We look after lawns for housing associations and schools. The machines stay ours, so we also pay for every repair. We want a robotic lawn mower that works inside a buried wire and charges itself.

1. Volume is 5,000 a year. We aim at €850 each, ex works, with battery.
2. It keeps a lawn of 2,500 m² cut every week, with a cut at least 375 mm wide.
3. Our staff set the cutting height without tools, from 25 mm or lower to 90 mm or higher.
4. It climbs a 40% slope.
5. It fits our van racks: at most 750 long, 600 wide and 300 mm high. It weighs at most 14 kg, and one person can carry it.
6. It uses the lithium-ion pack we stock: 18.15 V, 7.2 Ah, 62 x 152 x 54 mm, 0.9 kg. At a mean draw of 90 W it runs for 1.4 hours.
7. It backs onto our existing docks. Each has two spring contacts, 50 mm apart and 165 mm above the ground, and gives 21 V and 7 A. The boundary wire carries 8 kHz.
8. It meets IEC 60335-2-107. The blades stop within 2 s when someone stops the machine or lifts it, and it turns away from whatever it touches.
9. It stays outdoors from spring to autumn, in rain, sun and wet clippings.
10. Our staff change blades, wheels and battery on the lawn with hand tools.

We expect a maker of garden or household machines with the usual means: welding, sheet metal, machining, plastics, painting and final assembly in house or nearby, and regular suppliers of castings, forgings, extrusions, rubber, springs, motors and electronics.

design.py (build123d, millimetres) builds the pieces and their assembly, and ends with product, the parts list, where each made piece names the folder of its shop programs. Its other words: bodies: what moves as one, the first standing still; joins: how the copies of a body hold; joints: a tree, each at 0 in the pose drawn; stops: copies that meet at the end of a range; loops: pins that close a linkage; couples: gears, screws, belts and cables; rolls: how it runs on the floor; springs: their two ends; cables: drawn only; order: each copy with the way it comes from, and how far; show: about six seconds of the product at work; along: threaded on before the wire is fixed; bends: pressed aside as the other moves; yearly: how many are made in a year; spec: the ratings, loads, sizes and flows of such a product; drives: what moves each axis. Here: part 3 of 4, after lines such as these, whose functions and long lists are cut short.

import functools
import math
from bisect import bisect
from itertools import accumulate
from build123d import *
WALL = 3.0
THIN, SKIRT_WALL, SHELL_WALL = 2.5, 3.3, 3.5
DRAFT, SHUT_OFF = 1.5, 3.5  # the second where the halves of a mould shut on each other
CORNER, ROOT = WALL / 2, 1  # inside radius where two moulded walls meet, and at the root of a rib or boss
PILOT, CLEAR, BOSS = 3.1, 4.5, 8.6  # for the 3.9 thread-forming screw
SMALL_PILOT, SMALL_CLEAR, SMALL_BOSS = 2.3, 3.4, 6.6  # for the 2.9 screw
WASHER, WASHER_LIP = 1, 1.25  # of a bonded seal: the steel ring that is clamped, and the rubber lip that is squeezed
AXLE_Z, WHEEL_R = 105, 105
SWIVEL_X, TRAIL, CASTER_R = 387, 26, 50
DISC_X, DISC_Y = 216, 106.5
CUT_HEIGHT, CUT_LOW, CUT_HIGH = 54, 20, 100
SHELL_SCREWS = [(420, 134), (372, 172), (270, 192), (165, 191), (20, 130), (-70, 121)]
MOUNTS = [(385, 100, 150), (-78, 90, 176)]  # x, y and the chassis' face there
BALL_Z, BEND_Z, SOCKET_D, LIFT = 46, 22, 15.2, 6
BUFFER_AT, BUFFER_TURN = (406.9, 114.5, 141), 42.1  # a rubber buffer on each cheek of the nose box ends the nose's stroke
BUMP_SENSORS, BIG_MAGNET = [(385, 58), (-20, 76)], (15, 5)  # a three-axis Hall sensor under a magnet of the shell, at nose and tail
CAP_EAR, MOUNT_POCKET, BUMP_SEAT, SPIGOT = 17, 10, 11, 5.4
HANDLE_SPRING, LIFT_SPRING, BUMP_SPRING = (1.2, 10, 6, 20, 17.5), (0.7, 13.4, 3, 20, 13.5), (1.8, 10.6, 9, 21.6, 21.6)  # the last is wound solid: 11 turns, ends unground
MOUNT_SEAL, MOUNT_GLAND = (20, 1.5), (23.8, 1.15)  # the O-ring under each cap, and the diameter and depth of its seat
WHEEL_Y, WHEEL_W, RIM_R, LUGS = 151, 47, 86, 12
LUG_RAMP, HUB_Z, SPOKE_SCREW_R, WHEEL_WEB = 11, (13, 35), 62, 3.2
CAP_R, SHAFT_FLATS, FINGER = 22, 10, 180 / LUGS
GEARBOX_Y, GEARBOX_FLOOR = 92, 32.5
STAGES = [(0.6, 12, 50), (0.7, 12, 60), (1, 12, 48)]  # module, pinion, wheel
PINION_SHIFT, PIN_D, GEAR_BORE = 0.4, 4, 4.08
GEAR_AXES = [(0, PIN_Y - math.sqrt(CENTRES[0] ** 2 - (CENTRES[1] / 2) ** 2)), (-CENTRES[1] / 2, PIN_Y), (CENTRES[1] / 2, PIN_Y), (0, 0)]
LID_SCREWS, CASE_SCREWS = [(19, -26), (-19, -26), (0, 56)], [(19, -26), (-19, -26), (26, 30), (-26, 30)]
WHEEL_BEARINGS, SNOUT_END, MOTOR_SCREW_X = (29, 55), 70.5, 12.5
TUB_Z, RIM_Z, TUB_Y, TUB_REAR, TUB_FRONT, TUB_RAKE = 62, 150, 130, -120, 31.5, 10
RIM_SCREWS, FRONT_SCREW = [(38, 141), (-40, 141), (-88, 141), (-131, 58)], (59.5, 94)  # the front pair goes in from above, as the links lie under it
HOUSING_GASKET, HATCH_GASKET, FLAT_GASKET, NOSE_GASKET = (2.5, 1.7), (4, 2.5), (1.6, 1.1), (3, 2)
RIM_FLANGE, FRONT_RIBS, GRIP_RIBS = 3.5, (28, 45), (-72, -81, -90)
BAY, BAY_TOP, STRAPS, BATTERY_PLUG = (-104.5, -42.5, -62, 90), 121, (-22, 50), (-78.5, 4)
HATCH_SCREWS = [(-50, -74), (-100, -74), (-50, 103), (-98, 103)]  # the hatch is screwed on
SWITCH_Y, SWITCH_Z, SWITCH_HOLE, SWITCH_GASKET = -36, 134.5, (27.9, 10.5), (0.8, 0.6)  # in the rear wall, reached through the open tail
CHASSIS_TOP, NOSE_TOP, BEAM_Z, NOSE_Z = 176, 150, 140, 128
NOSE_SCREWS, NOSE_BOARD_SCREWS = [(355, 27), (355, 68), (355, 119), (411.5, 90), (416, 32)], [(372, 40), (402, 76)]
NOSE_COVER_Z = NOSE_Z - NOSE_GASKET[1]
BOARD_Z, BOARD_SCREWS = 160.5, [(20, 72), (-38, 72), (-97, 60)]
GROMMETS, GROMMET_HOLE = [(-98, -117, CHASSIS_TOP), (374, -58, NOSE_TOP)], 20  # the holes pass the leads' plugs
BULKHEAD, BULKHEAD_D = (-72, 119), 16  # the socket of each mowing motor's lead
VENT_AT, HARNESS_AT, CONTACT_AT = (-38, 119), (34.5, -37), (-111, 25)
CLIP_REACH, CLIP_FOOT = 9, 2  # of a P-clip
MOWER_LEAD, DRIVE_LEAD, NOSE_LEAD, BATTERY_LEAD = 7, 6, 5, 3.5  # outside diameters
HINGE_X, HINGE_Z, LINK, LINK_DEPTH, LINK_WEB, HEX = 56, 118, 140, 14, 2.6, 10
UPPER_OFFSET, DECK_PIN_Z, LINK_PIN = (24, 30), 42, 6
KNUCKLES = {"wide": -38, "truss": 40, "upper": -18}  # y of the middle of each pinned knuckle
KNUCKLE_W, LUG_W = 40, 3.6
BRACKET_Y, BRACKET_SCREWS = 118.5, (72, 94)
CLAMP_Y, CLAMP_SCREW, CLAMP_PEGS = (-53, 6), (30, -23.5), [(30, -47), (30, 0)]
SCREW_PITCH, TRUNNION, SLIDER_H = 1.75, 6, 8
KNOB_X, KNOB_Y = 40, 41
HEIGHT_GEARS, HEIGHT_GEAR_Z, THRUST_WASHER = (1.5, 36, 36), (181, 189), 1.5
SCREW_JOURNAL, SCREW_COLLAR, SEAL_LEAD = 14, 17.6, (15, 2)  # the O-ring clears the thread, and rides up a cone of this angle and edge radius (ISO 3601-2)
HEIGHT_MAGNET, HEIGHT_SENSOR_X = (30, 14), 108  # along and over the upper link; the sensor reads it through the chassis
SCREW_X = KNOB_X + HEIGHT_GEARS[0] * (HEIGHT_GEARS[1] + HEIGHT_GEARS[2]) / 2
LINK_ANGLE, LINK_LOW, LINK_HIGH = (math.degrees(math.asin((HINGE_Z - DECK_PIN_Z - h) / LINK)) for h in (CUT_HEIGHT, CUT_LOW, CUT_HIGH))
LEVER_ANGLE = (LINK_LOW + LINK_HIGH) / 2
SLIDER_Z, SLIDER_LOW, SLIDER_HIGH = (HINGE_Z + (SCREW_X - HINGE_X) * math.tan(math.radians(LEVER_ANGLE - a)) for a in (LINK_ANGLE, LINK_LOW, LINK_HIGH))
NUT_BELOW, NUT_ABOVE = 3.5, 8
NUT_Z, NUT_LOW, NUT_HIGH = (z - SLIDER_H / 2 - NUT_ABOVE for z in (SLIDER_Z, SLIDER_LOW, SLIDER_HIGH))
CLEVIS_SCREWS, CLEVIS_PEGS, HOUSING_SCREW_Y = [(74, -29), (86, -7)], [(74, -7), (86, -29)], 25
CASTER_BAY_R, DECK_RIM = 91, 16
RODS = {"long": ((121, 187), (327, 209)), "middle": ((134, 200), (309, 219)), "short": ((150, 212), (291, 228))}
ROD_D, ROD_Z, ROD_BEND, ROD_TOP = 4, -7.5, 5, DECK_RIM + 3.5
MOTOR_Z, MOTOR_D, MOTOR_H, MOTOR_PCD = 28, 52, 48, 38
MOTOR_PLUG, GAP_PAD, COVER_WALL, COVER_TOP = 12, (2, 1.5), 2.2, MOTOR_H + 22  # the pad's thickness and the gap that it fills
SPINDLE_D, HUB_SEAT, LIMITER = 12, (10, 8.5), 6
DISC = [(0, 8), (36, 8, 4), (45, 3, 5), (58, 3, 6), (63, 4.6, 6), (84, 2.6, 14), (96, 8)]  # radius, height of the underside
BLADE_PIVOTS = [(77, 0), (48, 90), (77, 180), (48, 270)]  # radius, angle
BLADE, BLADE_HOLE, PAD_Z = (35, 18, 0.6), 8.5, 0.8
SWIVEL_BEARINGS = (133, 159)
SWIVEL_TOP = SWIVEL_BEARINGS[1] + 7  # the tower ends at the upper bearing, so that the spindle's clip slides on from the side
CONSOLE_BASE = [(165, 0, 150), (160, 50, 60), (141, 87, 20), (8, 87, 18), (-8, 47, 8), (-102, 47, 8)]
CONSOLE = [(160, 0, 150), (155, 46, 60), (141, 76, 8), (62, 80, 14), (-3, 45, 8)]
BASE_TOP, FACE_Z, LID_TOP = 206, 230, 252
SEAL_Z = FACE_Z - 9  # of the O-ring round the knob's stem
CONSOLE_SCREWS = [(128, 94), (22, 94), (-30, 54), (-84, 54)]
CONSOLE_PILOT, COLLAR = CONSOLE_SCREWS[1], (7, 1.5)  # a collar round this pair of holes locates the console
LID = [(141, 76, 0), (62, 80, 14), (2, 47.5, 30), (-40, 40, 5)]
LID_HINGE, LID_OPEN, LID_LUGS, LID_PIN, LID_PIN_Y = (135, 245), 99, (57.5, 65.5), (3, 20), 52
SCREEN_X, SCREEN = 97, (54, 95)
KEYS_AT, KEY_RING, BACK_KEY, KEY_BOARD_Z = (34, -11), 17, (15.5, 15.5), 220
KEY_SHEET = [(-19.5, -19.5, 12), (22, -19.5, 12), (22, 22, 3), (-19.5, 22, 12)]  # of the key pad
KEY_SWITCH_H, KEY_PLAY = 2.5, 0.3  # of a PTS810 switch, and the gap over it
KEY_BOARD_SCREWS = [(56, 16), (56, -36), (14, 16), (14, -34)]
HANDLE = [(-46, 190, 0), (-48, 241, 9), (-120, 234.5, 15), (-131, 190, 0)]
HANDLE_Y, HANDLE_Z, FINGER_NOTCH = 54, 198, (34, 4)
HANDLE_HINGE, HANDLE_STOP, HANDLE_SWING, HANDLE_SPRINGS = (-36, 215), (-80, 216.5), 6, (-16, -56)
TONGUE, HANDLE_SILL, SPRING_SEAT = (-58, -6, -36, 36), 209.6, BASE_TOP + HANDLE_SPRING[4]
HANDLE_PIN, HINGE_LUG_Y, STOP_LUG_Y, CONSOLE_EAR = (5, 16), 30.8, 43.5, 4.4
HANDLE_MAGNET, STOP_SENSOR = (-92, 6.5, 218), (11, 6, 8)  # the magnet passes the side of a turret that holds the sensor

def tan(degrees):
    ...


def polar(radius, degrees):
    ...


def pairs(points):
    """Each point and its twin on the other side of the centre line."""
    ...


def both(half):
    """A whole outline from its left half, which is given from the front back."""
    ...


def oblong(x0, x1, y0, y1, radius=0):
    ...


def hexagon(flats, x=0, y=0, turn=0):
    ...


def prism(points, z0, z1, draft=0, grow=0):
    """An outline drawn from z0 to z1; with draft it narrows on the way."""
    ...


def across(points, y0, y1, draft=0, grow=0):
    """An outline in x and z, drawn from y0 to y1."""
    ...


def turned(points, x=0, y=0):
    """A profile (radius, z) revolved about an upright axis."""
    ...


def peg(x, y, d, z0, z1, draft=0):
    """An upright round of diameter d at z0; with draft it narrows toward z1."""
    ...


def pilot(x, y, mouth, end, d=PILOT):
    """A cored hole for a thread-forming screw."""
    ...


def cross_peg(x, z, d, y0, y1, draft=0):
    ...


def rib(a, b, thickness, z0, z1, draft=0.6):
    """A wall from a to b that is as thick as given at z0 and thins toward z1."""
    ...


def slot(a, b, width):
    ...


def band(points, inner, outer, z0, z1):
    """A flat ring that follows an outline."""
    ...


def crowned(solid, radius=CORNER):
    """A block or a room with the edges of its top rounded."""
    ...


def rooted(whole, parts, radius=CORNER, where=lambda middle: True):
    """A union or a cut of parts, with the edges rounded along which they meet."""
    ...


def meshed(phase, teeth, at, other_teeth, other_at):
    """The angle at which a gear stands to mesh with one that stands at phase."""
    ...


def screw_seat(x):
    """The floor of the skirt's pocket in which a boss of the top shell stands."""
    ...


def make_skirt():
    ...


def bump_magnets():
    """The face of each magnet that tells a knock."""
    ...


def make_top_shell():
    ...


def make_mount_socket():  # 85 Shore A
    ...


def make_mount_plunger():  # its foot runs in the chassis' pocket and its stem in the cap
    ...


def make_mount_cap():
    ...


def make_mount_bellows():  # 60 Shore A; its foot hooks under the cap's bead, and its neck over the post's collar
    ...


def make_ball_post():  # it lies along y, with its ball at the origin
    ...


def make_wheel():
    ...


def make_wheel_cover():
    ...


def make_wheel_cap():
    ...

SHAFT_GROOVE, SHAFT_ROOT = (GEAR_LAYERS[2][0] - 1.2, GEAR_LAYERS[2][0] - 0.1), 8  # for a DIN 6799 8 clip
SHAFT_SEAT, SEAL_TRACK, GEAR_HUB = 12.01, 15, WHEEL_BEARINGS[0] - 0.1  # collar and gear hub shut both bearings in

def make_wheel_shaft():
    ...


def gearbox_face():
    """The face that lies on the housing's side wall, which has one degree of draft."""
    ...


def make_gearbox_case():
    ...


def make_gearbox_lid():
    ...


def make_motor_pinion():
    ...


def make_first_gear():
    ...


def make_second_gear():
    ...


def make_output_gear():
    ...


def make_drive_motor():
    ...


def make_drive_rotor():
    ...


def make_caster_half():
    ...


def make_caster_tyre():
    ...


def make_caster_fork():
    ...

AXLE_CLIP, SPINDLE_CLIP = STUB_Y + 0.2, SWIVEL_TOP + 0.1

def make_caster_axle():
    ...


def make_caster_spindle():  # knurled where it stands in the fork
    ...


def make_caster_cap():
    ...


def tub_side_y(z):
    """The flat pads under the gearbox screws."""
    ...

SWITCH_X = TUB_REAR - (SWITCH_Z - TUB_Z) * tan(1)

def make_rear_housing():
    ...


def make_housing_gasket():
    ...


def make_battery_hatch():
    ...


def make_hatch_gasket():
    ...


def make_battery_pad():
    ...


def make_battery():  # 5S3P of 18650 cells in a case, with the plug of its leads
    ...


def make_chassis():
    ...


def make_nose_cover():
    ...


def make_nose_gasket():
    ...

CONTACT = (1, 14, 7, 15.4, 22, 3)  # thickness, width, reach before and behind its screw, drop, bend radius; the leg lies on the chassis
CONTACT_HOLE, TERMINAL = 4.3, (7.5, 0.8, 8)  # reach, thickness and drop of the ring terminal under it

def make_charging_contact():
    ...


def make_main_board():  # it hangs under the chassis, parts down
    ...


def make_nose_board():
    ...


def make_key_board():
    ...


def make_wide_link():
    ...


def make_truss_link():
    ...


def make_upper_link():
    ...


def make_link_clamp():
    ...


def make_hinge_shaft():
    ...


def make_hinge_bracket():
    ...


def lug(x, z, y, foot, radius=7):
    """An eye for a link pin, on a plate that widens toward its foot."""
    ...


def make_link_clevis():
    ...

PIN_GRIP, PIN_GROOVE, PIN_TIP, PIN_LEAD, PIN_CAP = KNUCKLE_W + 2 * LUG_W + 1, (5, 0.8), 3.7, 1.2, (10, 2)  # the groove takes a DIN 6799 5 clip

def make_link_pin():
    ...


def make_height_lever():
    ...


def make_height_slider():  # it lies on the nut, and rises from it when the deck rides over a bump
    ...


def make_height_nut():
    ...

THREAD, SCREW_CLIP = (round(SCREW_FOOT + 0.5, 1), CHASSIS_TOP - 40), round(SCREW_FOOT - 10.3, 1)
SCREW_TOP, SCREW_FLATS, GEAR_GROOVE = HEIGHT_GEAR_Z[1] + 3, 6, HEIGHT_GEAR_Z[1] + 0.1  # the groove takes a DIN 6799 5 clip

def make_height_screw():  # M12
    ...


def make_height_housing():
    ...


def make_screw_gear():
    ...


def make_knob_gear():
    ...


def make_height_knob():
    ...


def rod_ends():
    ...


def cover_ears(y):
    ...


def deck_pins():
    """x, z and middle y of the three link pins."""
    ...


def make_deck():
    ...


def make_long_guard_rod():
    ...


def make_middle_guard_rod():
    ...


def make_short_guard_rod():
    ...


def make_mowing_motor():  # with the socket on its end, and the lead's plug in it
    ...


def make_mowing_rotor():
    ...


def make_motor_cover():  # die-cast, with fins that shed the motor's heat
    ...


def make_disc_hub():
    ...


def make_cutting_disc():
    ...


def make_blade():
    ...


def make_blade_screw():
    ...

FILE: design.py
# Console, lid and stop handle

def console_body(wall=0):
    base = prism(both(CONSOLE_BASE), CHASSIS_TOP - wall, BASE_TOP - wall, DRAFT, grow=-wall)
    tower = prism(both(CONSOLE), BASE_TOP - 4, FACE_Z - wall, DRAFT, grow=0.73 - wall)
    front, x, top = prism(both(CONSOLE), FACE_Z - 4, LID_TOP - 1 - wall, DRAFT, grow=0.1 - wall), LID_HINGE[0] + 9.5 + wall, LID_TOP - 1 - wall
    if wall:
        return crowned(base).fuse(crowned(tower), crowned(front) & across([(x, FACE_Z - 5), (x + 0.25, top, CORNER), (200, top), (200, FACE_Z - 5)], -100, 100))
    brow = front & across([(x - WALL, FACE_Z - 5), (x - WALL, FACE_Z), (x, FACE_Z, CORNER), (x + 0.25, LID_TOP), (200, LID_TOP), (200, FACE_Z - 5)], -100, 100)
    return rooted(base.fuse(tower), (base, tower)).fuse(brow)


def key_outlines(gap):
    """The round of five keys and the back key beside it."""
    u, v = BACK_KEY
    return [peg(0, 0, 2 * (KEY_RING + gap), -10, 10), prism([(u + 5, v + 5, 2), (u - 7, v + 5, 1), (u + 5, v - 7, 1)], -10, 10, grow=gap)]


def stop_slot(y0, y1):
    """The slot whose ends stop the handle's rear pins, pressed or pulled."""
    hinge, play = Vector(*HANDLE_HINGE), 0.3
    low, high = (hinge + (Vector(*HANDLE_STOP) - hinge).rotate(Axis.Z, swing) for swing in (HANDLE_SWING, -HANDLE_SWING))
    return across(slot((low.X, low.Y + play), (high.X, high.Y - play), HANDLE_PIN[0] + 2 * play), y0, y1)


def make_console():
    (hinge_x, hinge_z), (pivot_x, pivot_z), under, ear = LID_HINGE, HANDLE_HINGE, FACE_Z - WALL, CHASSIS_TOP + CONSOLE_EAR
    (stop_x, stop_z), (sensor_x, _, sensor_z) = HANDLE_STOP, HANDLE_MAGNET
    turret = lambda wall: prism(oblong(sensor_x - 6 - wall, sensor_x + 6 + wall, -3.3 - wall, 3.3 + wall, 0.3 + wall), BASE_TOP - WALL - 1, sensor_z + STOP_SENSOR[2] / 2 + wall, 0.6)
    with BuildPart() as console:
        add(console_body())
        add([peg(x, y, 12, CHASSIS_TOP, ear, DRAFT).fuse(rib((x, y), (x, y * 0.85), 11, CHASSIS_TOP, ear, DRAFT)) for x, y in pairs(CONSOLE_SCREWS)])
        hanging = [peg(x, y, SMALL_BOSS, FACE_Z, KEY_BOARD_Z, 1) for x, y in KEY_BOARD_SCREWS] + [peg(KNOB_X, KNOB_Y, 16.4, FACE_Z, SEAL_Z, 1)]
        hanging += [rib((x, -46), (x, 46), 2.2, BASE_TOP, BASE_TOP - 15) for x in (pivot_x, stop_x)]
        hanging.append(Pos(*KEYS_AT) * (prism(KEY_SHEET, FACE_Z - 1, under - 5, 1, grow=2) - prism(KEY_SHEET, under - 5, FACE_Z, 1, grow=0.2)))  # locates the key pad
        add(console_body(WALL).cut(*hanging), mode=Mode.SUBTRACT)
        knuckle = [(hinge_x - 7, FACE_Z - 1), (hinge_x - 3.2, hinge_z + 3.5, 3), (hinge_x + 3.4, hinge_z + 3.5, 3), (hinge_x + 3.7, FACE_Z - 1)]
        for side in (1, -1):
            add([across(knuckle, side * 50, side * 70) & rib((100, side * y), (150, side * y), 4.2, FACE_Z - 1, LID_TOP) for y in LID_LUGS])
            add([lug(pivot_x, pivot_z, side * HINGE_LUG_Y, BASE_TOP - 1, 6), lug(stop_x, stop_z + 4.7, side * STOP_LUG_Y, BASE_TOP - 1)])
        add([turned([(1.8, BASE_TOP - 1), (3.6, BASE_TOP - 1), (3.3, BASE_TOP + 4), (2, BASE_TOP + 4)], x) for x in HANDLE_SPRINGS] + [turret(THIN) & peg(sensor_x, 0, 30, BASE_TOP - 1, 250)])
        add([turret(0), stop_slot(-50, 50), *(peg(x, y, COLLAR[0] + 0.3, CHASSIS_TOP, CHASSIS_TOP + COLLAR[1] + 0.3) for x, y in pairs([CONSOLE_PILOT]))], mode=Mode.SUBTRACT)
        add(prism(oblong(SCREEN_X - SCREEN[0] / 2, SCREEN_X + SCREEN[0] / 2, -SCREEN[1] / 2, SCREEN[1] / 2, 1.5), under - 1, FACE_Z + 1, grow=0.3), mode=Mode.SUBTRACT)
        add(prism(oblong(-10, KNOB_X - 13, KNOB_Y - 3.5, KNOB_Y + 2.5, 1), FACE_Z + 1, FACE_Z - 1, 5), mode=Mode.SUBTRACT)  # drains the face
        with Locations((*KEYS_AT, FACE_Z + 6)):
            add(key_outlines(0.4), mode=Mode.SUBTRACT)
        add(band(both(CONSOLE_BASE), -WALL - 0.4, 0.7, CHASSIS_TOP - 1, CHASSIS_TOP + FLAT_GASKET[1]), mode=Mode.SUBTRACT)  # room for the gasket
        add(peg(KNOB_X, KNOB_Y, 10.3, SEAL_Z, FACE_Z + 1, 0.55).fuse(peg(KNOB_X, KNOB_Y, 12.2, SEAL_Z - 1, SEAL_Z + 2)), mode=Mode.SUBTRACT)
        add([*(pilot(x, y, KEY_BOARD_Z, FACE_Z - 1.2, SMALL_PILOT) for x, y in KEY_BOARD_SCREWS), *(peg(x, y, CLEAR, 170, 182) for x, y in pairs(CONSOLE_SCREWS))], mode=Mode.SUBTRACT)
        add([cross_peg(hinge_x, hinge_z, LID_PIN[0] - 0.04, -75, 75), cross_peg(pivot_x, pivot_z, HANDLE_PIN[0] - 0.05, -40, 40)], mode=Mode.SUBTRACT)
    return console.part


def make_console_gasket():
    with BuildPart() as gasket:
        add(band(both(CONSOLE_BASE), -WALL - 0.2, 0.2, 0, FLAT_GASKET[0]))
    return gasket.part


def key_places():
    return [(0, 0), *(polar(12.6, 90 * k) for k in range(4)), (BACK_KEY[0] + 0.5, BACK_KEY[1] + 0.5)]


def make_key_pad():
    foot, under = KEY_BOARD_Z - FACE_Z, -WALL
    with BuildPart() as pad:
        add([prism(KEY_SHEET, under - 1.2, under), band(KEY_SHEET, -2, 0, foot, under), band(KEY_SHEET, -1, -0.2, under, under + 0.9)])  # the board presses its bead against the console
        ring, back = key_outlines(0)
        keys = [back & peg(0, 0, 70, under, 2), ring & turned([(0, under), (0, 2.6), (7.3, 2.4, 1.5), (7.4, under)])]
        keys.append(turned([(8.6, under), (8.7, 1.6, 1), (KEY_RING - 0.1, 2.2, 1.5), (KEY_RING, under)]).cut(*(Rot(0, 0, a) * prism(oblong(-20, 20, -0.7, 0.7), under, 5) for a in (45, -45))))
        add(keys)
        add([peg(x, y, 4, under, foot + KEY_SWITCH_H + KEY_PLAY) for x, y in key_places()])
    return pad.part


def make_touchscreen():  # 4.3 inch
    with BuildPart() as screen:
        add(prism(oblong(-32, 32, -52.5, 52.5, 1), -WALL - 6, -WALL))
        add(prism(oblong(-SCREEN[0] / 2, SCREEN[0] / 2, -SCREEN[1] / 2, SCREEN[1] / 2, 1.5), -WALL, -0.2))
    return screen.part


def lid_body(wall=0):
    x, y, radius = LID[-1]  # the rear corners stay round inside, right up to the top
    return prism(both([(LID[0][0] + 20, LID[0][1] - 1, 0), *LID[1:-1], (x, y, radius + 1.7 * wall)]), FACE_Z - wall, LID_TOP - wall, 14, grow=-0.78 * wall)


def make_lid():
    x, z = LID_HINGE
    with BuildPart() as lid:
        add(lid_body())
        fillet(lid.edges().group_by(Axis.Z)[-1].filter_by(lambda e: e.center().X < x), 1.5)
        cheeks = [(x - 38, 50, x - 6, 1.8), (x - 38, LID_LUGS[0] - 3.5, x + 4.6, 2.3), (x - 14, sum(LID_LUGS) / 2, x + 4.6, 3)]  # start, y, end, thickness
        ribs = [rib((x0, y), (x1, y), thickness, LID_TOP, z - 3.6) for x0, y, x1, thickness in pairs(cheeks)]
        ribs += [prism(oblong(x - 4, x + 4.6, side * 67.9, side * 76), LID_TOP, z - 3.6, 0.6) for side in (1, -1)]
        add(crowned(lid_body(THIN), THIN / 2).cut(*ribs), mode=Mode.SUBTRACT)
        add(across([(x - 1, FACE_Z - 1), (LID[0][0] - 1, z - 4), (LID[0][0], z + 2), (LID[0][0] - 0.2, LID_TOP + 1), (200, LID_TOP + 1), (200, FACE_Z - 1)], -100, 100), mode=Mode.SUBTRACT)
        add(cross_peg(x, z, LID_PIN[0] + 0.2, -90, 90), mode=Mode.SUBTRACT)
    return lid.part


def handle_body(wall=0):
    block = across(HANDLE, -70, 70, grow=-wall) & prism(oblong(-160, -20, -HANDLE_Y, HANDLE_Y), HANDLE_Z - wall, 250, 2.5, grow=-wall)
    return block.fillet(6 - wall, block.edges().filter_by(lambda e: abs(e.center().Y) > 40 and e.center().Z > HANDLE_Z + 1))


def handle_tongue(wall=0):
    """The tongue under the lid, or the room in it."""
    return prism(oblong(*TONGUE, 5), HANDLE_SILL - wall, SPRING_SEAT + WALL - wall, 1, grow=-wall)


def under_handle():
    """The front of the handle stands clear of the console, and its rear edge has a notch for the fingers."""
    half, depth = FINGER_NOTCH
    return [prism(oblong(-62, 10, -49, 49), HANDLE_Z - 1, HANDLE_SILL, 3), prism(oblong(-150, -112, -half - 3, half + 3), HANDLE_Z - 1, HANDLE_Z + depth, 30)]


def make_stop_handle():
    (x, z), (stop_x, stop_z), (u, v, w), (front, rear) = HANDLE_HINGE, HANDLE_STOP, HANDLE_MAGNET, HANDLE_SPRINGS
    cheek = HINGE_LUG_Y - 3.8
    with BuildPart() as handle:
        block, tongue = handle_body(), handle_tongue()
        add(rooted(block.fuse(tongue), (block, tongue), where=lambda p: p.Z > HANDLE_SILL + 1))
        room, webs = handle_body(WALL), [rib((-130, y), (-46, y), 2.2, 245, SPRING_SEAT + 2) for y in (cheek, -cheek)]
        room = rooted(room.cut(*webs), (room, *webs), 1.1)
        inside = [rib((-62, y), (TONGUE[1], y), 3.5, 245, HANDLE_SILL, 0.55) for y in (cheek, -cheek)]  # each pin lies in a cheek and a wall
        inside += [lug(stop_x, stop_z, side * (STOP_LUG_Y - 4.2), 241, 4.9) for side in (1, -1)]
        inside += [peg(rear, 0, 7.4, 245, SPRING_SEAT - 4, 0.6), peg(front, 0, 7, SPRING_SEAT + 1, SPRING_SEAT - 4, 2), *(rib((rear - a, -b), (rear + a, b), 2.4, 245, SPRING_SEAT) for a, b in ((6.5, 0), (0, 6.5)))]
        inside += [rib((u - 5.2, v + 4), (u + 5.2, v + 4), 2.7, 245, w - 4), *(rib((u + a, v - 0.3), (u + a, v + 4), 2.5, 245, w - 3 if a else w + 2) for a in (-3.9, 0, 3.9))]
        add(room.fuse(crowned(handle_tongue(WALL))).cut(*inside), mode=Mode.SUBTRACT)
        add(under_handle(), mode=Mode.SUBTRACT)
        add([cross_peg(x, z, HANDLE_PIN[0] + 0.2, -40, 40), cross_peg(stop_x, stop_z, HANDLE_PIN[0] - 0.05, -60, 60), *(peg(a, 0, 3.6, 200, top, 0.6) for a, top in ((rear, 236), (front, SPRING_SEAT)))], mode=Mode.SUBTRACT)
        add(across([(u - 3.05, 200), (u - 3.05, w + 3.05, 3), (u + 3.05, w + 3.05, 3), (u + 3.05, 200)], v - 1, v + 3), mode=Mode.SUBTRACT)  # the magnet's seat
    return handle.part


# Springs

def coil(wire, outside, coils, free, fitted):
    return sleeve(outside - 2 * wire, outside, 0, fitted)


def make_handle_spring():
    return coil(*HANDLE_SPRING)


def make_lift_spring():
    return coil(*LIFT_SPRING)


def make_bump_spring():
    return coil(*BUMP_SPRING)


# Bought parts

def revolved(points):
    with BuildPart() as part:
        add(turned(points))
    return part.part


def sleeve(bore, outside, z0, z1):
    return revolved(oblong(bore / 2, outside / 2, z0, z1))


def block(length, width, height, radius=1):
    with BuildPart() as part:
        add(prism(oblong(-length / 2, length / 2, -width / 2, width / 2, radius), 0, height))
    return part.part


def pan_screw(d, length, head, height, point=0):
    with BuildPart() as screw:
        add(turned([(0, height), (head / 2, height, height * 0.55), (head / 2, 0), (d / 2, 0), (d / 2, (point or 0.4) - length), (0.4 if point else d / 2 - 0.4, -length), (0, -length)]))
        add([prism(oblong(-u * d, u * d, -v * d, v * d), height * 0.45, height) for u, v in ((0.5, 0.12), (0.12, 0.5))], mode=Mode.SUBTRACT)
    return screw.part


def hex_nut(d, flats, height, collar=0):
    with BuildPart() as nut:
        add(prism(hexagon(flats), 0, height))
        if collar:
            add(peg(0, 0, flats - 0.8, height, height + collar, 20))
        Hole(d / 2)
    return nut.part


def e_clip(groove, outside, thickness):
    with BuildPart() as clip:
        add(sleeve(groove, outside, 0, thickness))
        add(prism([(0, -0.42 * groove), (outside, -0.62 * groove), (outside, 0.62 * groove), (0, 0.42 * groove)], 0, thickness), mode=Mode.SUBTRACT)
    return clip.part


def push_on_clip(shaft, outside):
    return revolved([(shaft / 2, 1), (shaft / 2 + 1.2, 0), (outside / 2, 0), (outside / 2, 0.25), (shaft / 2 + 1.3, 0.25), (shaft / 2, 1.3)])


def o_ring(bore, cord):
    with BuildPart() as ring:
        Torus((bore + cord) / 2, cord / 2)
    return ring.part


def dowel(d, length):
    return revolved([(0, 0), (d / 2 - 0.3, 0), (d / 2, 0.5), (d / 2, length - 0.5), (d / 2 - 0.3, length), (0, length)])


def lip_seal(shaft, outside, width):
    return revolved([(shaft / 2, 0.5), (shaft / 2, 1.5), (shaft / 2 + 1, width - 1.2), (outside / 2 - 1.3, width - 1.2), (outside / 2 - 1.3, 0), (outside / 2, 0), (outside / 2, width), (shaft / 2 + 0.5, width), (shaft / 2 + 0.3, width - 1.2)][::-1])


def grommet(panel, bore):
    """It is slit to its bore, to go round a lead that has its plugs on; the slit is drawn shut."""
    r = GROMMET_HOLE / 2
    return revolved([(bore / 2, 2), (r + 2.5, 2, 1), (r + 2.5, 0), (r, 0), (r, -panel), (r + 2, -panel), (r + 0.5, -panel - 1.8), (bore / 2, -panel - 1.8)])


BULKHEAD_NUT, BULKHEAD_THREAD, BULKHEAD_DROP, PLUG_FOOT, PLUG_OUTLET = 3, 12, 16, 5, (24, 24)  # from the chassis' top; the outlet's reach and height


def make_bulkhead_socket():  # it goes in from below; the seal in its flange is drawn in one with it
    r = BULKHEAD_D / 2
    return revolved([(0, BULKHEAD_THREAD), (r - 0.8, BULKHEAD_THREAD), (r, BULKHEAD_THREAD - 0.8), (r, -WALL), (10.5, -WALL), (10.5, -WALL - 3), (7, -WALL - 3), (7, -BULKHEAD_DROP), (0, -BULKHEAD_DROP)])


def make_mower_plug():
    reach, height = PLUG_OUTLET
    with BuildPart() as plug:
        add(turned([(0, BULKHEAD_THREAD), (BULKHEAD_D / 2, BULKHEAD_THREAD), (BULKHEAD_D / 2, PLUG_FOOT), (10, PLUG_FOOT), (10, 16), (8.5, 16), (8.5, height + 8, 4), (0, height + 8)]))
        add(Plane.YZ.location * peg(0, height, 13, 0, reach))
    return plug.part


def p_clip(d):
    """Its screw stands at the origin; the cable runs along x."""
    with BuildPart() as clip:
        add([prism(oblong(-4.5, 4.5, -4.5, CLIP_REACH, 1), 0, CLIP_FOOT), Plane.YZ.location * peg(CLIP_REACH, d / 2 + 1, d + 2, -4.5, 4.5)])
        add([Plane.YZ.location * peg(CLIP_REACH, d / 2 + 1, d, -5, 5), peg(0, 0, 4.3, 0, CLIP_FOOT)], mode=Mode.SUBTRACT)
    return clip.part


def make_ring_terminal():
    reach, thickness, drop = TERMINAL
    with BuildPart() as terminal:
        add([peg(0, 0, 8, -thickness, 0), prism(oblong(0, reach, -1.5, 1.5), -thickness, 0), peg(reach, 0, 3.6, -drop, 0)])
        Hole(2.15)
    return terminal.part


SWITCH_DEPTH, SWITCH_TABS = 26, 6  # to the end of its two tabs, and their distance from its middle


def make_power_switch():  # its two barbs spring out behind the wall
    u, v, wall = SWITCH_HOLE[0] / 2 - 0.15, SWITCH_HOLE[1] / 2 - 0.15, -SWITCH_GASKET[1] - WALL - 0.05
    with BuildPart() as switch:
        add([prism(oblong(-15.5, 15.5, -7, 7, 1), 0, 2), prism(oblong(-u, u, -v, v), -18, 0), across([(-11, 2), (11, 2), (11, 5.5), (0, 3.5), (-11, 3)], -4.5, 4.5)])
        add([prism(oblong(x - 0.4, x + 0.4, -3.15, 3.15), -SWITCH_DEPTH, -18) for x in (-SWITCH_TABS, SWITCH_TABS)])
        add([across([(side * (u - 0.1), wall), (side * (u + 0.7), wall), (side * (u - 0.1), -13)], -3, 3) for side in (1, -1)])
        add([prism(oblong(side * (u - 1.8), side * (u - 0.8), -6, 6), -15, wall + 0.5).fuse(prism(oblong(side * (u - 1.8), side * 16, -6, 6), wall, wall + 0.5)) for side in (1, -1)], mode=Mode.SUBTRACT)
    return switch.part


def make_switch_gasket():
    u, v = SWITCH_HOLE[0] / 2 - 0.15, SWITCH_HOLE[1] / 2 - 0.15
    with BuildPart() as gasket:
        add(prism(oblong(-16, 16, -7.5, 7.5, 1), -SWITCH_GASKET[0], 0))
        add(prism(oblong(-u, u, -v, v), -1, 1), mode=Mode.SUBTRACT)
    return gasket.part


# Places

FLIP = Rot(180, 0, 0)
SIDES = {"left": 1, "right": -1}


def facing(x, y, z, side, forward=1):
    """A place whose z points out to one side of the mower."""
    return Location(Plane((x, y, z), x_dir=(forward, 0, 0), z_dir=(0, side, 0)))


GEARBOXES = [facing(0, side * GEARBOX_Y, AXLE_Z, side, -side) for side in SIDES.values()]
WHEELS = [facing(0, side * WHEEL_Y, AXLE_Z, side) for side in SIDES.values()]
SECOND_PHASE = meshed(0, STAGES[2][2], GEAR_AXES[3], STAGES[2][1], GEAR_AXES[2])
FIRST_PHASE = meshed(SECOND_PHASE, STAGES[1][2], GEAR_AXES[2], STAGES[1][1], GEAR_AXES[1])
MOTOR_PHASE = meshed(FIRST_PHASE, STAGES[0][2], GEAR_AXES[1], STAGES[0][1], GEAR_AXES[0])
CASTER_AXIS = [facing(SWIVEL_X - TRAIL, 0, CASTER_R, side) for side in SIDES.values()]
LOWER_LINK = Pos(HINGE_X, 0, HINGE_Z) * Rot(0, LINK_ANGLE, 0)
UPPER_HINGE = (HINGE_X + UPPER_OFFSET[0], KNUCKLES["upper"], HINGE_Z + UPPER_OFFSET[1])
ON_DECK = Pos(0, 0, CUT_HEIGHT)
SPINDLES = [Pos(DISC_X, side * DISC_Y, CUT_HEIGHT) for side in SIDES.values()]
DISCS = [place * Rot(0, 0, turn) for place, turn in zip(SPINDLES, (62, 88))]
PIVOTS = [place * Rot(0, 0, angle) * Pos(radius, 0, PAD_Z) for place in DISCS for radius, angle in BLADE_PIVOTS]
POSTS = [Pos(*mount) for mount in pairs(MOUNTS)]
PIN_HEAD = KNUCKLE_W / 2 + LUG_W + 0.5
LINK_PINS = [facing(x, y + math.copysign(PIN_HEAD, y), z, math.copysign(1, y)) for x, y, z in [*((x, y, z + CUT_HEIGHT) for x, z, y in deck_pins()), UPPER_HINGE]]
HOUSING_SCREWS = [(SCREW_X, KNOB_Y + side * HOUSING_SCREW_Y) for side in SIDES.values()]
CABLE_CLIPS = [(BRACKET_SCREWS[1], BRACKET_Y, 180), (BRACKET_SCREWS[1], -BRACKET_Y, 0), (BRACKET_SCREWS[0], -BRACKET_Y, 180)]  # x, y, turn
CONTACTS = [Pos(x, y, CHASSIS_TOP) for x, y in pairs([CONTACT_AT])]
UNDER_CONTACTS = [Pos(x, y, CHASSIS_TOP - WALL - WASHER) * Rot(0, 0, math.copysign(90, -y)) for x, y in pairs([CONTACT_AT])]
BULKHEADS = [Pos(x, y, CHASSIS_TOP) for x, y in pairs([BULKHEAD])]
BUFFERS = [Pos(x, y, z) * Rot(0, 0, math.copysign(BUFFER_TURN, y)) * Rot(0, -90.7, 0) for x, y, z in pairs([BUFFER_AT])]
SWITCH = Location(Plane((SWITCH_X, SWITCH_Y, SWITCH_Z), x_dir=(0, 1, 0), z_dir=(-1, 0, -tan(1)))) * Pos(0, 0, SWITCH_GASKET[1])
HANDLE_PINS = [facing(x, side * (y - 10.8), z, side) for (x, z), y in ((HANDLE_HINGE, HINGE_LUG_Y), (HANDLE_STOP, STOP_LUG_Y + 4.3)) for side in SIDES.values()]
UPPER_LINK = Pos(*UPPER_HINGE) * Rot(0, LINK_ANGLE, 0)
NUT_H = 3.2
STOP_SENSOR_AT, MODEM_AT = (HANDLE_MAGNET[0], 0, HANDLE_MAGNET[2] - STOP_SENSOR[2] / 2), (130, -30, CHASSIS_TOP)
HEIGHT_SENSOR_AT = (HEIGHT_SENSOR_X, KNUCKLES["upper"], CHASSIS_TOP)


def rod_places(name):
    (x0, y0), (x1, y1) = RODS[name]
    return [Pos(x0, side * y0, CUT_HEIGHT + ROD_Z) * Rot(0, 0, side * math.degrees(math.atan2(y1 - y0, x1 - x0))) for side in SIDES.values()]


# Thread-forming screws, by what they fasten
SCREWS = {
    "gearbox lid": [place * Pos(x, y, -THIN) * FLIP for place in GEARBOXES for x, y in LID_SCREWS],
    "gearbox": [place * Pos(x, y, tub_side_y(AXLE_Z + y) - GEARBOX_Y + WASHER) for place in GEARBOXES for x, y in CASE_SCREWS],
    "rim": [Pos(x, y, RIM_Z - RIM_FLANGE) * FLIP for x, y in pairs(RIM_SCREWS)],
    "front": [Pos(x, y, RIM_Z + RIM_FLANGE) for x, y in pairs([FRONT_SCREW])],
    "cable clip": [Pos(x, y, CHASSIS_TOP + CLIP_FOOT) for x, y, _ in CABLE_CLIPS],
    "nose": [Pos(x, y, NOSE_COVER_Z - THIN - WASHER) * FLIP for x, y in pairs(NOSE_SCREWS)],
    "clevis": [Pos(x, y, CHASSIS_TOP + WASHER) for x, y in CLEVIS_SCREWS],
    "clamp": [LOWER_LINK * Pos(*CLAMP_SCREW, -LINK_DEPTH / 2 - WALL) * FLIP],
    "bracket": [Pos(x, side * BRACKET_Y, BEAM_Z - WALL) * FLIP for side in SIDES.values() for x in BRACKET_SCREWS],
    "height housing": [Pos(x, y, CHASSIS_TOP + WASHER) for x, y in HOUSING_SCREWS],
    "console": [Pos(x, y, CHASSIS_TOP + CONSOLE_EAR) for x, y in pairs(CONSOLE_SCREWS)],
    "wheel": [place * Pos(*polar(SPOKE_SCREW_R, 120 * k), (WHEEL_W - WHEEL_WEB) / 2) * FLIP for place in WHEELS for k in range(3)],
    "shell": [Pos(x, y, screw_seat(x) - WALL) * FLIP for x, y in pairs(SHELL_SCREWS)],
    "hatch": [Pos(x, y, TUB_Z) * FLIP for x, y in HATCH_SCREWS],
}
SMALL_SCREWS = {
    "main board": [Pos(x, y, BOARD_Z - 1.6) * FLIP for x, y in pairs(BOARD_SCREWS)],
    "nose board": [Pos(x, y, NOSE_Z + 4.9) * FLIP for x, y in pairs(NOSE_BOARD_SCREWS)],
    "key board": [Pos(x, y, KEY_BOARD_Z - 1.6) * FLIP for x, y in KEY_BOARD_SCREWS],
    "motor cover": [ON_DECK * Pos(x, y, MOTOR_Z + 3.4) for side in SIDES.values() for x, y in cover_ears(side * DISC_Y)],
    "mount": [place * Pos(x, 0, THIN) for place in POSTS for x in (CAP_EAR, -CAP_EAR)],
}
MOTOR_SCREWS = [place * Pos(*polar(MOTOR_PCD / 2, 90 * k), MOTOR_Z - WALL - WASHER) * FLIP for place in SPINDLES for k in range(4)]
# Sealing washers, wherever a screw passes the wall of a dry room
WASHERS = {**{job: SCREWS[job] for job in ("gearbox", "clevis", "height housing", "nose")}, "contact": [place * FLIP for place in UNDER_CONTACTS], "mowing motor": MOTOR_SCREWS}

if __name__ == "__main__":
    def copies(shape, places):
        return [place * shape for place in places]

    def within(places, *spots):
        return [place * spot for place in places for spot in spots]

    ring_6001, ring_608 = (sleeve(12, 17.1, 0, 8), sleeve(17.7, 28, 0, 8)), (sleeve(8, 12.5, 0, 7), sleeve(13.1, 22, 0, 7))
    wheel_bearings = within(GEARBOXES, *(Pos(0, 0, z) for z in WHEEL_BEARINGS))
    swivel_bearings = [Pos(SWIVEL_X, 0, z) for z in SWIVEL_BEARINGS]
    clips = [Pos(x, y, CHASSIS_TOP) * Rot(0, 0, turn) for x, y, turn in CABLE_CLIPS]
    assembly = Compound(children=[
        make_rear_housing(),  # Rear housing-1
        Pos(0, 0, RIM_Z - HOUSING_GASKET[1]) * make_housing_gasket(),  # Housing gasket-1
        make_chassis(),  # Chassis-1
        make_battery(),  # Battery-1
        *copies(make_battery_pad(), [Pos(0, y, BAY_TOP - 2) for y in STRAPS]),  # Battery pad
        make_battery_hatch(),  # Battery hatch-1
        Pos(0, 0, TUB_Z + WALL - (HATCH_GASKET[0] - HATCH_GASKET[1]) / 2) * make_hatch_gasket(),  # Hatch gasket-1
        SWITCH * make_power_switch(),  # Power switch-1
        SWITCH * make_switch_gasket(),  # Switch gasket-1
        Pos(0, 0, BOARD_Z) * FLIP * make_main_board(),  # Main board-1
        Pos(0, 0, NOSE_Z + 4.9) * make_nose_board(),  # Nose board-1
        Pos(0, 0, NOSE_COVER_Z) * make_nose_gasket(),  # Nose gasket-1
        make_nose_cover(),  # Nose cover-1
        *copies(make_charging_contact(), CONTACTS),  # Charging contact
        *copies(pan_screw(4, 16, 8, 3.1), within(CONTACTS, Pos(0, 0, CONTACT[0]))),  # Contact screw, thread seal
        *copies(hex_nut(4, 7, NUT_H), within(UNDER_CONTACTS, *(Pos(0, 0, -z) * Rot(0, 0, 30) * FLIP for z in (0, NUT_H + TERMINAL[1])))),  # Contact nut
        *copies(make_ring_terminal(), within(UNDER_CONTACTS, Pos(0, 0, -NUT_H))),  # Ring terminal
        *copies(make_bulkhead_socket(), BULKHEADS),  # Bulkhead socket
        *copies(hex_nut(BULKHEAD_D, 19, BULKHEAD_NUT), BULKHEADS),  # Bulkhead nut
        *copies(make_mower_plug(), BULKHEADS),  # Mower plug

        *copies(grommet(WALL, NOSE_LEAD), [Pos(*at) for at in GROMMETS]),  # Nose grommet
        *copies(p_clip(MOWER_LEAD), clips[:2]),  # Cable clip
        clips[2] * p_clip(NOSE_LEAD),  # Nose cable clip-1
        Pos(*VENT_AT, CHASSIS_TOP) * revolved(oblong(0, 7, 0, 0.5)),  # Membrane vent-1
        Pos(*MODEM_AT) * block(30, 50, 6),  # Cellular module-1
        Pos(*HEIGHT_SENSOR_AT) * block(8, 16, 4),  # Height sensor-1
        *copies(revolved([(0, 0), (6, 0), (5.05, -4), (0, -4)]), BUFFERS),  # Buffer
        *copies(make_gearbox_case(), GEARBOXES),  # Gearbox case
        *copies(make_gearbox_lid(), GEARBOXES),  # Gearbox lid
        *copies(o_ring(35, 2), within(GEARBOXES, gearbox_face() * Pos(0, 0, -0.75))),  # Gearbox O-ring
        *copies(sleeve(3.9, 8.6, -WASHER_LIP, 0), [place for places in WASHERS.values() for place in places]),  # Sealing washer
        *copies(make_drive_motor(), within(GEARBOXES, Pos(*GEAR_AXES[0], -THIN))),  # Drive motor
        *copies(make_drive_rotor(), within(GEARBOXES, Pos(*GEAR_AXES[0], -THIN) * Rot(0, 0, MOTOR_PHASE))),  # Drive rotor
        *copies(pan_screw(3, 6, 5.6, 2.4), within(GEARBOXES, *(Pos(x, GEAR_AXES[0][1], 0) for x in (MOTOR_SCREW_X, -MOTOR_SCREW_X)))),  # Drive motor screw, thread lock
        *copies(make_motor_pinion(), within(GEARBOXES, Pos(*GEAR_AXES[0]) * Rot(0, 0, MOTOR_PHASE))),  # Motor pinion
        *copies(make_first_gear(), within(GEARBOXES, Pos(*GEAR_AXES[1]) * Rot(0, 0, FIRST_PHASE))),  # First gear
        *copies(make_second_gear(), within(GEARBOXES, Pos(*GEAR_AXES[2]) * Rot(0, 0, SECOND_PHASE))),  # Second gear
        *copies(make_output_gear(), GEARBOXES),  # Output gear
        *copies(e_clip(SHAFT_ROOT, 16, 1), within(GEARBOXES, Pos(0, 0, SHAFT_GROOVE[0] + 0.05) * Rot(0, 0, -90))),  # Gear clip
        *copies(dowel(PIN_D, 35), within(GEARBOXES, *(Pos(*at, -0.5) for at in GEAR_AXES[1:3]))),  # Gear pin
        *copies(make_wheel_shaft(), GEARBOXES),  # Wheel shaft
        *copies(ring_6001[0], wheel_bearings),  # Wheel bearing inner
        *copies(ring_6001[1], wheel_bearings),  # Wheel bearing outer
        *copies(lip_seal(SEAL_TRACK, 30, 7), within(GEARBOXES, Pos(0, 0, WHEEL_BEARINGS[1] + 8.2))),  # Wheel seal
        *copies(make_wheel(), WHEELS),  # Wheel
        *copies(make_wheel_cover(), within(WHEELS, Rot(0, 0, FINGER))),  # Wheel cover
        *copies(make_wheel_cap(), WHEELS),  # Wheel cap
        *copies(sleeve(5.3, 15, 0, 2), within(WHEELS, Pos(0, 0, HUB_Z[1]))),  # Wheel washer
        *copies(pan_screw(5, 12, 9.5, 3.7), within(WHEELS, Pos(0, 0, HUB_Z[1] + 2))),  # Wheel screw, thread lock
        *copies(ring_608[0], swivel_bearings),  # Swivel bearing inner
        *copies(ring_608[1], swivel_bearings),  # Swivel bearing outer
        Pos(SWIVEL_X, 0, 0) * sleeve(8.2, 12, SWIVEL_BEARINGS[0] + 7, SWIVEL_BEARINGS[1]),  # Swivel spacer-1
        Pos(SWIVEL_X, 0, NOSE_Z + 4.3) * FLIP * lip_seal(12, 24, 4.5),  # Swivel seal-1
        Pos(SWIVEL_X, 0, 0) * make_caster_spindle(),  # Caster spindle-1
        Pos(SWIVEL_X, 0, SWIVEL_TOP) * make_caster_cap(),  # Caster cap-1
        Pos(SWIVEL_X, 0, 0) * make_caster_fork(),  # Caster fork-1
        CASTER_AXIS[0] * make_caster_axle(),  # Caster axle-1
        *copies(e_clip(7, 14, 0.9), [Pos(SWIVEL_X, 0, SPINDLE_CLIP + 0.1), *within(CASTER_AXIS, Pos(0, 0, AXLE_CLIP + 0.1))]),  # Caster clip
        *copies(make_caster_half(), CASTER_AXIS),  # Caster half
        CASTER_AXIS[0] * make_caster_tyre(),  # Caster tyre-1
        *copies(make_hinge_bracket(), [Pos(0, side * BRACKET_Y) for side in SIDES.values()]),  # Hinge bracket
        LOWER_LINK * Rot(90, 0, 0) * make_hinge_shaft(),  # Hinge shaft-1
        LOWER_LINK * make_wide_link(),  # Wide link-1
        LOWER_LINK * make_truss_link(),  # Truss link-1
        LOWER_LINK * make_link_clamp(),  # Link clamp-1
        LOWER_LINK * Pos(0, KNOB_Y) * Rot(0, -LEVER_ANGLE, 0) * make_height_lever(),  # Height lever-1
        make_link_clevis(),  # Link clevis-1
        UPPER_LINK * make_upper_link(),  # Upper link-1
        UPPER_LINK * Pos(HEIGHT_MAGNET[0], 0, HEIGHT_MAGNET[1] - BIG_MAGNET[1]) * dowel(*BIG_MAGNET),  # Height magnet-1
        *copies(make_link_pin(), LINK_PINS),  # Link pin
        *copies(e_clip(5, 11, 0.7), within(LINK_PINS, Pos(0, 0, -PIN_GRIP - 0.75) * Rot(0, 0, 180))),  # Link clip
        Pos(0, KNOB_Y) * make_height_housing(),  # Height housing-1
        Pos(SCREW_X, KNOB_Y, NUT_Z) * make_height_nut(),  # Height nut-1
        Pos(SCREW_X, KNOB_Y, SLIDER_Z) * make_height_slider(),  # Height slider-1
        Pos(SCREW_X, KNOB_Y, SCREW_CLIP + 0.1) * e_clip(7, 14, 0.9),  # Screw clip-1
        Pos(SCREW_X, KNOB_Y) * Rot(0, 0, 180 / HEIGHT_GEARS[2]) * make_height_screw(),  # Height screw-1
        Pos(SCREW_X, KNOB_Y) * Rot(0, 0, 180 / HEIGHT_GEARS[2]) * make_screw_gear(),  # Screw gear-1
        Pos(SCREW_X, KNOB_Y, GEAR_GROOVE + 0.05) * Rot(0, 0, 90 + 180 / HEIGHT_GEARS[2]) * e_clip(5, 11, 0.7),  # Screw gear clip-1
        Pos(SCREW_X, KNOB_Y, CHASSIS_TOP - 1.2) * o_ring(SCREW_JOURNAL, 1.5),  # Screw O-ring-1
        Pos(SCREW_X, KNOB_Y, CHASSIS_TOP) * sleeve(SCREW_JOURNAL + 0.2, 26, 0, THRUST_WASHER),  # Thrust washer-1
        Pos(KNOB_X, KNOB_Y, SEAL_Z + 1.2) * o_ring(9.5, 1.5),  # Knob O-ring-1
        Pos(KNOB_X, KNOB_Y) * make_knob_gear(),  # Knob gear-1
        Pos(KNOB_X, KNOB_Y) * make_height_knob(),  # Height knob-1
        ON_DECK * make_deck(),  # Deck-1
        *copies(make_long_guard_rod(), rod_places("long")),  # Long guard rod
        *copies(make_middle_guard_rod(), rod_places("middle")),  # Middle guard rod
        *copies(make_short_guard_rod(), rod_places("short")),  # Short guard rod
        *copies(push_on_clip(ROD_D, 11.5), [ON_DECK * Pos(x, y, DECK_RIM) for x, y in rod_ends()]),  # Rod clip
        *copies(make_mowing_motor(), within(SPINDLES, Pos(0, 0, MOTOR_Z))),  # Mowing motor
        *copies(make_mowing_rotor(), DISCS),  # Mowing rotor
        *copies(pan_screw(4, 10, 8, 3.1), MOTOR_SCREWS),  # Mowing motor screw, thread lock
        *copies(lip_seal(SPINDLE_D, 22, 5), within(SPINDLES, Pos(0, 0, 24) * FLIP)),  # Spindle seal
        *copies(sleeve(4.3, LIMITER, -WASHER - WALL, -WASHER), [*MOTOR_SCREWS, *WASHERS["contact"]]),  # Compression limiter
        *copies(sleeve(32, 48, 0, GAP_PAD[0]), within(SPINDLES, Pos(0, 0, MOTOR_Z + MOTOR_H))),  # Gap pad
        *copies(make_motor_cover(), within(SPINDLES, Pos(0, 0, MOTOR_Z))),  # Motor cover
        *copies(o_ring(63, 2), within(SPINDLES, Pos(0, 0, MOTOR_Z + 0.75))),  # Cover O-ring
        *copies(grommet(COVER_WALL, MOWER_LEAD), within(SPINDLES, Pos(0, 0, MOTOR_Z + COVER_TOP))),  # Cover grommet
        *copies(make_disc_hub(), DISCS),  # Disc hub
        *copies(make_cutting_disc(), DISCS),  # Cutting disc
        *copies(sleeve(8.4, 30, -1.5, 0), within(DISCS, Pos(0, 0, DISC[0][1]))),  # Disc washer
        *copies(hex_nut(8, 13, 6.8, 2.4), within(DISCS, Pos(0, 0, DISC[0][1] - 1.5) * FLIP)),  # Disc nut
        *copies(sleeve(4, 5, -6, 0), within(PIVOTS, FLIP)),  # Blade insert
        *copies(make_blade(), within(PIVOTS, Pos(0, 0, -0.5) * FLIP)),  # Blade
        *copies(make_blade_screw(), within(PIVOTS, FLIP)),  # Blade screw
        make_console(),  # Console-1
        Pos(0, 0, CHASSIS_TOP) * make_console_gasket(),  # Console gasket-1
        Pos(SCREEN_X, 0, FACE_Z) * make_touchscreen(),  # Touchscreen-1
        Pos(*KEYS_AT, FACE_Z) * make_key_pad(),  # Key pad-1
        Pos(0, 0, KEY_BOARD_Z - 1.6) * make_key_board(),  # Key board-1
        Pos(*STOP_SENSOR_AT) * block(*STOP_SENSOR),  # Stop sensor-1
        make_lid(),  # Lid-1
        *copies(dowel(*LID_PIN), [facing(LID_HINGE[0], side * LID_PIN_Y, LID_HINGE[1], side) for side in SIDES.values()]),  # Lid pin
        make_stop_handle(),  # Stop handle-1
        *copies(dowel(*HANDLE_PIN), HANDLE_PINS),  # Handle pin
        *copies(make_handle_spring(), [Pos(x, 0, BASE_TOP) for x in HANDLE_SPRINGS]),  # Handle spring
        *copies(dowel(6, 3), [*within(POSTS, Pos(0, 0, -MOUNT_POCKET)), facing(*HANDLE_MAGNET, 1)]),  # Magnet
        *copies(make_mount_plunger(), within(POSTS, Pos(0, 0, -MOUNT_POCKET))),  # Mount plunger
        *copies(make_lift_spring(), within(POSTS, Pos(0, 0, THIN - MOUNT_POCKET))),  # Lift spring
        *copies(o_ring(*MOUNT_SEAL), within(POSTS, Pos(0, 0, -MOUNT_GLAND[1] / 2))),  # Mount O-ring
        *copies(make_mount_cap(), POSTS),  # Mount cap
        *copies(make_bump_spring(), within(POSTS, Pos(0, 0, BUMP_SEAT))),  # Bump spring
        *copies(make_mount_bellows(), POSTS),  # Mount bellows
        *copies(make_ball_post(), within(POSTS, Pos(0, 0, BALL_Z) * Rot(-90, 0, 0))),  # Ball post
        *copies(make_mount_socket(), within(POSTS, Pos(0, 0, BALL_Z))),  # Mount socket
        *copies(dowel(*BIG_MAGNET), [Pos(*at) for at in bump_magnets()]),  # Bump magnet
        make_top_shell(),  # Top shell-1
        make_skirt(),  # Skirt-1
        *copies(pan_screw(3.9, 13, 7.4, 3.2, 3.1), [place for places in SCREWS.values() for place in places]),  # Screw
        *copies(pan_screw(2.9, 9.5, 5.5, 2.4, 2.3), [place for places in SMALL_SCREWS.values() for place in places]),  # Small screw
    ])


def of(piece, *numbers):
    return [f"{piece}-{n}" for n in numbers]


def first(piece, count):
    return of(piece, *range(1, count + 1))


def for_job(piece, table, job):
    """The copies of a fastener that do one job."""
    start = sum(len(table[key]) for key in list(table)[:list(table).index(job)])
    return of(piece, *range(start + 1, start + len(table[job]) + 1))


def screws(job, small=False):
    return for_job("Small screw", SMALL_SCREWS, job) if small else for_job("Screw", SCREWS, job)


def washers(job):
    return for_job("Sealing washer", WASHERS, job)


def spot(place, x=0, y=0, z=0):
    return [round(v, 3) for v in (place * Pos(x, y, z)).position]


def made(material, finish, *names, **words):
    return {name: {"folder": name.lower().replace(" ", "_"), "material": material, "finish": finish, **words} for name in names}


def bought(description, *names, **words):
    return {name: {"bought": description, **words} for name in names}


def thread(d, pitch, start, end, male=False):
    return {"male": male, "d": d, "pitch": pitch, "from": list(start), "to": list(end)}


BLACK, CHARCOAL, GREEN, RED, STEEL = "#1c1c1e plastic", "#2c2c2e plastic", "#1b5e4b plastic", "#d0202c plastic", "stainless steel"
X, Y, Z, BACK, RIGHT, DOWN = [1, 0, 0], [0, 1, 0], [0, 0, 1], [-1, 0, 0], [0, -1, 0], [0, 0, -1]
DRIVE_MOTOR = "brushless DC motor 42 x 45, 18 V 25 W 3500 rpm, with Hall encoder"
MOWING_MOTOR = "brushless DC motor 52 x 48, 18 V 50 W 3000 rpm, with Hall encoder"

pieces = {
    **made("ASA", GREEN, "Top shell"),
    **made("PP", CHARCOAL, "Skirt", "Wheel cover", "Wheel cap"),
    **made("ASA", CHARCOAL, "Lid", "Console", "Height knob", "Rear housing", "Nose cover"),
    **made("PP-GF30", CHARCOAL, "Battery hatch"),
    **made("ASA", RED, "Stop handle"),
    **made("PA6-GF30", CHARCOAL, "Wheel", "Caster half"),
    **made("PA6-GF30", BLACK, "Chassis", "Gearbox case", "Gearbox lid", "Caster fork", "Hinge bracket", "Wide link", "Truss link", "Upper link", "Link clamp", "Link clevis", "Height lever", "Height housing", "Cutting disc", "Mount cap", "Ball post"),
    **made("PP-GF30", BLACK, "Deck"),
    **made("aluminium A380", "black paint", "Motor cover"),
    **made("acetal (POM)", "white plastic", "Screw gear", "Height slider"),
    **made("PA6", BLACK, "Knob gear", "Mount plunger"),
    **made("acetal (POM)", "white plastic", "Height nut", threads=[thread(12, SCREW_PITCH, (0, 0, -NUT_BELOW), (0, 0, NUT_ABOVE))]),
    **made("TPE", "black rubber", "Caster tyre", "Caster cap"),
    **made("rubber EPDM", "black rubber", "Mount socket", "Mount bellows"),
    **made("foam", "dark grey foam", "Housing gasket", "Hatch gasket", "Nose gasket", "Console gasket", "Battery pad"),  # closed-cell EPDM
    **made("silicone", "black rubber", "Key pad"),
    **made("alloy steel 42CrMo4", "steel", "Motor pinion", "First gear"),
    **made("sintered steel", "steel", "Second gear", "Output gear"),
    **made("sintered stainless steel", STEEL, "Disc hub"),
    **made("stainless steel 420", STEEL, "Caster spindle"),
    **made("stainless steel 303", STEEL, "Caster axle", "Hinge shaft", "Wheel shaft"),
    **made("stainless steel 303", STEEL, "Height screw", threads=[thread(12, SCREW_PITCH, (0, 0, THREAD[0]), (0, 0, THREAD[1]), True)]),
    **made("stainless steel 304", STEEL, "Link pin", "Long guard rod", "Middle guard rod", "Short guard rod", "Handle spring", "Lift spring", "Bump spring"),
    **made("stainless steel 420", STEEL, "Blade"),
    **made("phosphor bronze", "nickel", "Charging contact"),
    **made("FR4", "green", "Main board", "Nose board", "Key board"),
    **bought(DRIVE_MOTOR, "Drive motor", finish="zinc steel", grams=250, threads=[thread(3, 0.5, (x, 0, 0), (x, 0, -5)) for x in (MOTOR_SCREW_X, -MOTOR_SCREW_X)]),
    **bought(DRIVE_MOTOR, "Drive rotor", finish="steel", grams=100),
    **bought(MOWING_MOTOR, "Mowing motor", finish="zinc steel", grams=400, threads=[thread(4, 0.7, (*at, 0), (*at, 8.5)) for at in (polar(MOTOR_PCD / 2, 90 * k) for k in range(4))]),
    **bought(MOWING_MOTOR, "Mowing rotor", finish=STEEL, grams=190, threads=[thread(8, 1.25, (0, 0, -4.5), (0, 0, DISC[0][1]), True)]),
    **bought("lithium-ion battery pack 18.15 V 7.2 Ah, with protection board and thermistor", "Battery", finish=BLACK, grams=900),
    **bought("4.3 inch TFT touchscreen with controller, 5 V 1 W", "Touchscreen", finish="black paint", material="glass", grams=75),
    **bought("LTE-M cellular and Bluetooth module with antenna, 5 V 2 W", "Cellular module", finish=BLACK, grams=15),
    **bought("side-sensing Hall switch in a case, with lead, 3.3 V, sourcing output: high over 35 mT and low under 25 mT", "Stop sensor", finish=BLACK, grams=3),
    **bought("linear Hall sensor in a flat case, with lead, 3.3 V, 15 mV/mT", "Height sensor", finish=BLACK, grams=3),
    **bought("sealed snap-in rocker switch 31 x 14, IP65, 24 V 30 A", "Power switch", finish=BLACK, grams=10),
    **bought("panel gasket for a rocker switch 31 x 14, 0.8 thick", "Switch gasket", finish="black rubber", material="rubber EPDM"),
    **bought("self-adhesive membrane vent 14 mm, IP67", "Membrane vent", finish=BLACK, material="PET"),
    **bought("panel socket M16, 3 x 12 A + 5 x 2 A, IP67, with flange seal and pigtail", "Bulkhead socket", finish=BLACK, grams=18, threads=[thread(BULKHEAD_D, 1.5, (0, 0, -WALL), (0, 0, BULKHEAD_THREAD), True)]),
    **bought("lock nut M16 x 1.5", "Bulkhead nut", finish="nickel", material="brass", threads=[thread(BULKHEAD_D, 1.5, (0, 0, 0), (0, 0, BULKHEAD_NUT))]),
    **bought("angled cable plug M16, 3 x 12 A + 5 x 2 A, IP67, keyed, with coupling ring", "Mower plug", finish=BLACK, grams=20, threads=[thread(BULKHEAD_D, 1.5, (0, 0, PLUG_FOOT), (0, 0, BULKHEAD_THREAD))]),
    **bought("slit cable grommet 5 x 20, for 3 mm wall", "Nose grommet", finish="black rubber", material="rubber EPDM"),
    **bought("P-clip for a cable of 7", "Cable clip", finish=BLACK, material="PA6"),
    **bought("P-clip for a cable of 5", "Nose cable clip", finish=BLACK, material="PA6"),
    **bought("crimp ring terminal M4, angled", "Ring terminal", finish="tin", material="copper"),
    **bought("slit cable grommet 7 x 20, for 2 mm wall", "Cover grommet", finish="black rubber", material="rubber EPDM"),
    **bought("BEARING 6001", "Wheel bearing inner", "Wheel bearing outer"),  # both sizes are sealed, 2RS
    **bought("BEARING 608", "Swivel bearing inner", "Swivel bearing outer"),
    **bought("spacer sleeve 8.2 x 12 x 19", "Swivel spacer", finish=STEEL, material="stainless steel 304"),
    **bought("radial shaft seal 15 x 30 x 7", "Wheel seal", finish="black rubber", material="rubber NBR"),
    **bought("radial shaft seal 12 x 24 x 4.5", "Swivel seal", finish="black rubber", material="rubber NBR"),
    **bought("radial shaft seal 12 x 22 x 5", "Spindle seal", finish="black rubber", material="rubber NBR"),
    **bought("compression limiter 4.3 x 6 x 3", "Compression limiter", finish="brass", material="brass"),
    **bought("self-adhesive thermal gap pad 32 x 48 x 2, 3 W/m K", "Gap pad", finish="grey rubber", material="silicone"),
    **bought("PTFE-faced thrust washer 14 x 26 x 1.5", "Thrust washer", finish="steel", material="mild steel S235"),
    **bought("FOOT 12x4", "Buffer"),
    **bought("ORING 35x2", "Gearbox O-ring"),
    **bought("bonded seal 3.9 x 8.6 x 1.25", "Sealing washer", finish="black rubber", material="rubber NBR"),  # its steel ring is drawn in one with the rubber
    **bought("ORING 63x2", "Cover O-ring"),
    **bought("ORING 20x1.5", "Mount O-ring"),
    **bought("ORING 14x1.5", "Screw O-ring"),
    **bought("ORING 9.5x1.5", "Knob O-ring"),
    **bought("TAPPING 3.9x13", "Screw", finish=STEEL),
    **bought("TAPPING 2.9x9.5", "Small screw", finish=STEEL),
    **bought("ISO7045 M3x6", "Drive motor screw, thread lock"),
    **bought("ISO7045 M4x10", "Mowing motor screw, thread lock", finish=STEEL),
    **bought("ISO7045 M4x16", "Contact screw, thread seal", finish=STEEL),
    **bought("ISO7045 M5x12", "Wheel screw, thread lock", finish=STEEL),
    **bought("ISO4032 M4", "Contact nut", finish=STEEL),
    **bought("ISO7040 M8", "Disc nut", finish=STEEL),
    **bought("heavy washer 5.3 x 15 x 2, DIN 7349", "Wheel washer", finish=STEEL, material="stainless steel 304"),
    **bought("mudguard washer 8.4 x 30", "Disc washer", finish=STEEL, material="stainless steel 304"),
    **bought("shouldered blade screw M4 x 6, thread lock", "Blade screw", finish=STEEL, material="stainless steel 304", threads=[thread(4, 0.7, (0, 0, 0), (0, 0, -6), True)]),
    **bought("INSERT M4x6", "Blade insert"),
    **bought("hardened and ground dowel pin ISO 8734 4 x 35, 60 HRC", "Gear pin", finish="steel", material="alloy steel 42CrMo4"),  # gears and pins run in 8 g of lithium grease a gearbox
    **bought("knurled hinge pin 3 x 20", "Lid pin", finish=STEEL, material="stainless steel 304"),  # the pins' knurls bite in the plastic, and are drawn smooth
    **bought("knurled hinge pin 5 x 16", "Handle pin", finish=STEEL, material="stainless steel 304"),
    **bought("DIN6799 7", "Caster clip", "Screw clip", finish=STEEL),
    **bought("DIN6799 5", "Link clip", "Screw gear clip", finish=STEEL),
    **bought("DIN6799 8", "Gear clip"),
    **bought("push-on retaining clip for a shaft of 4", "Rod clip", finish=STEEL, material="stainless steel 304"),
    **bought("MAGNET 6x3", "Magnet"),
    **bought("MAGNET 15x5", "Bump magnet", "Height magnet"),
}
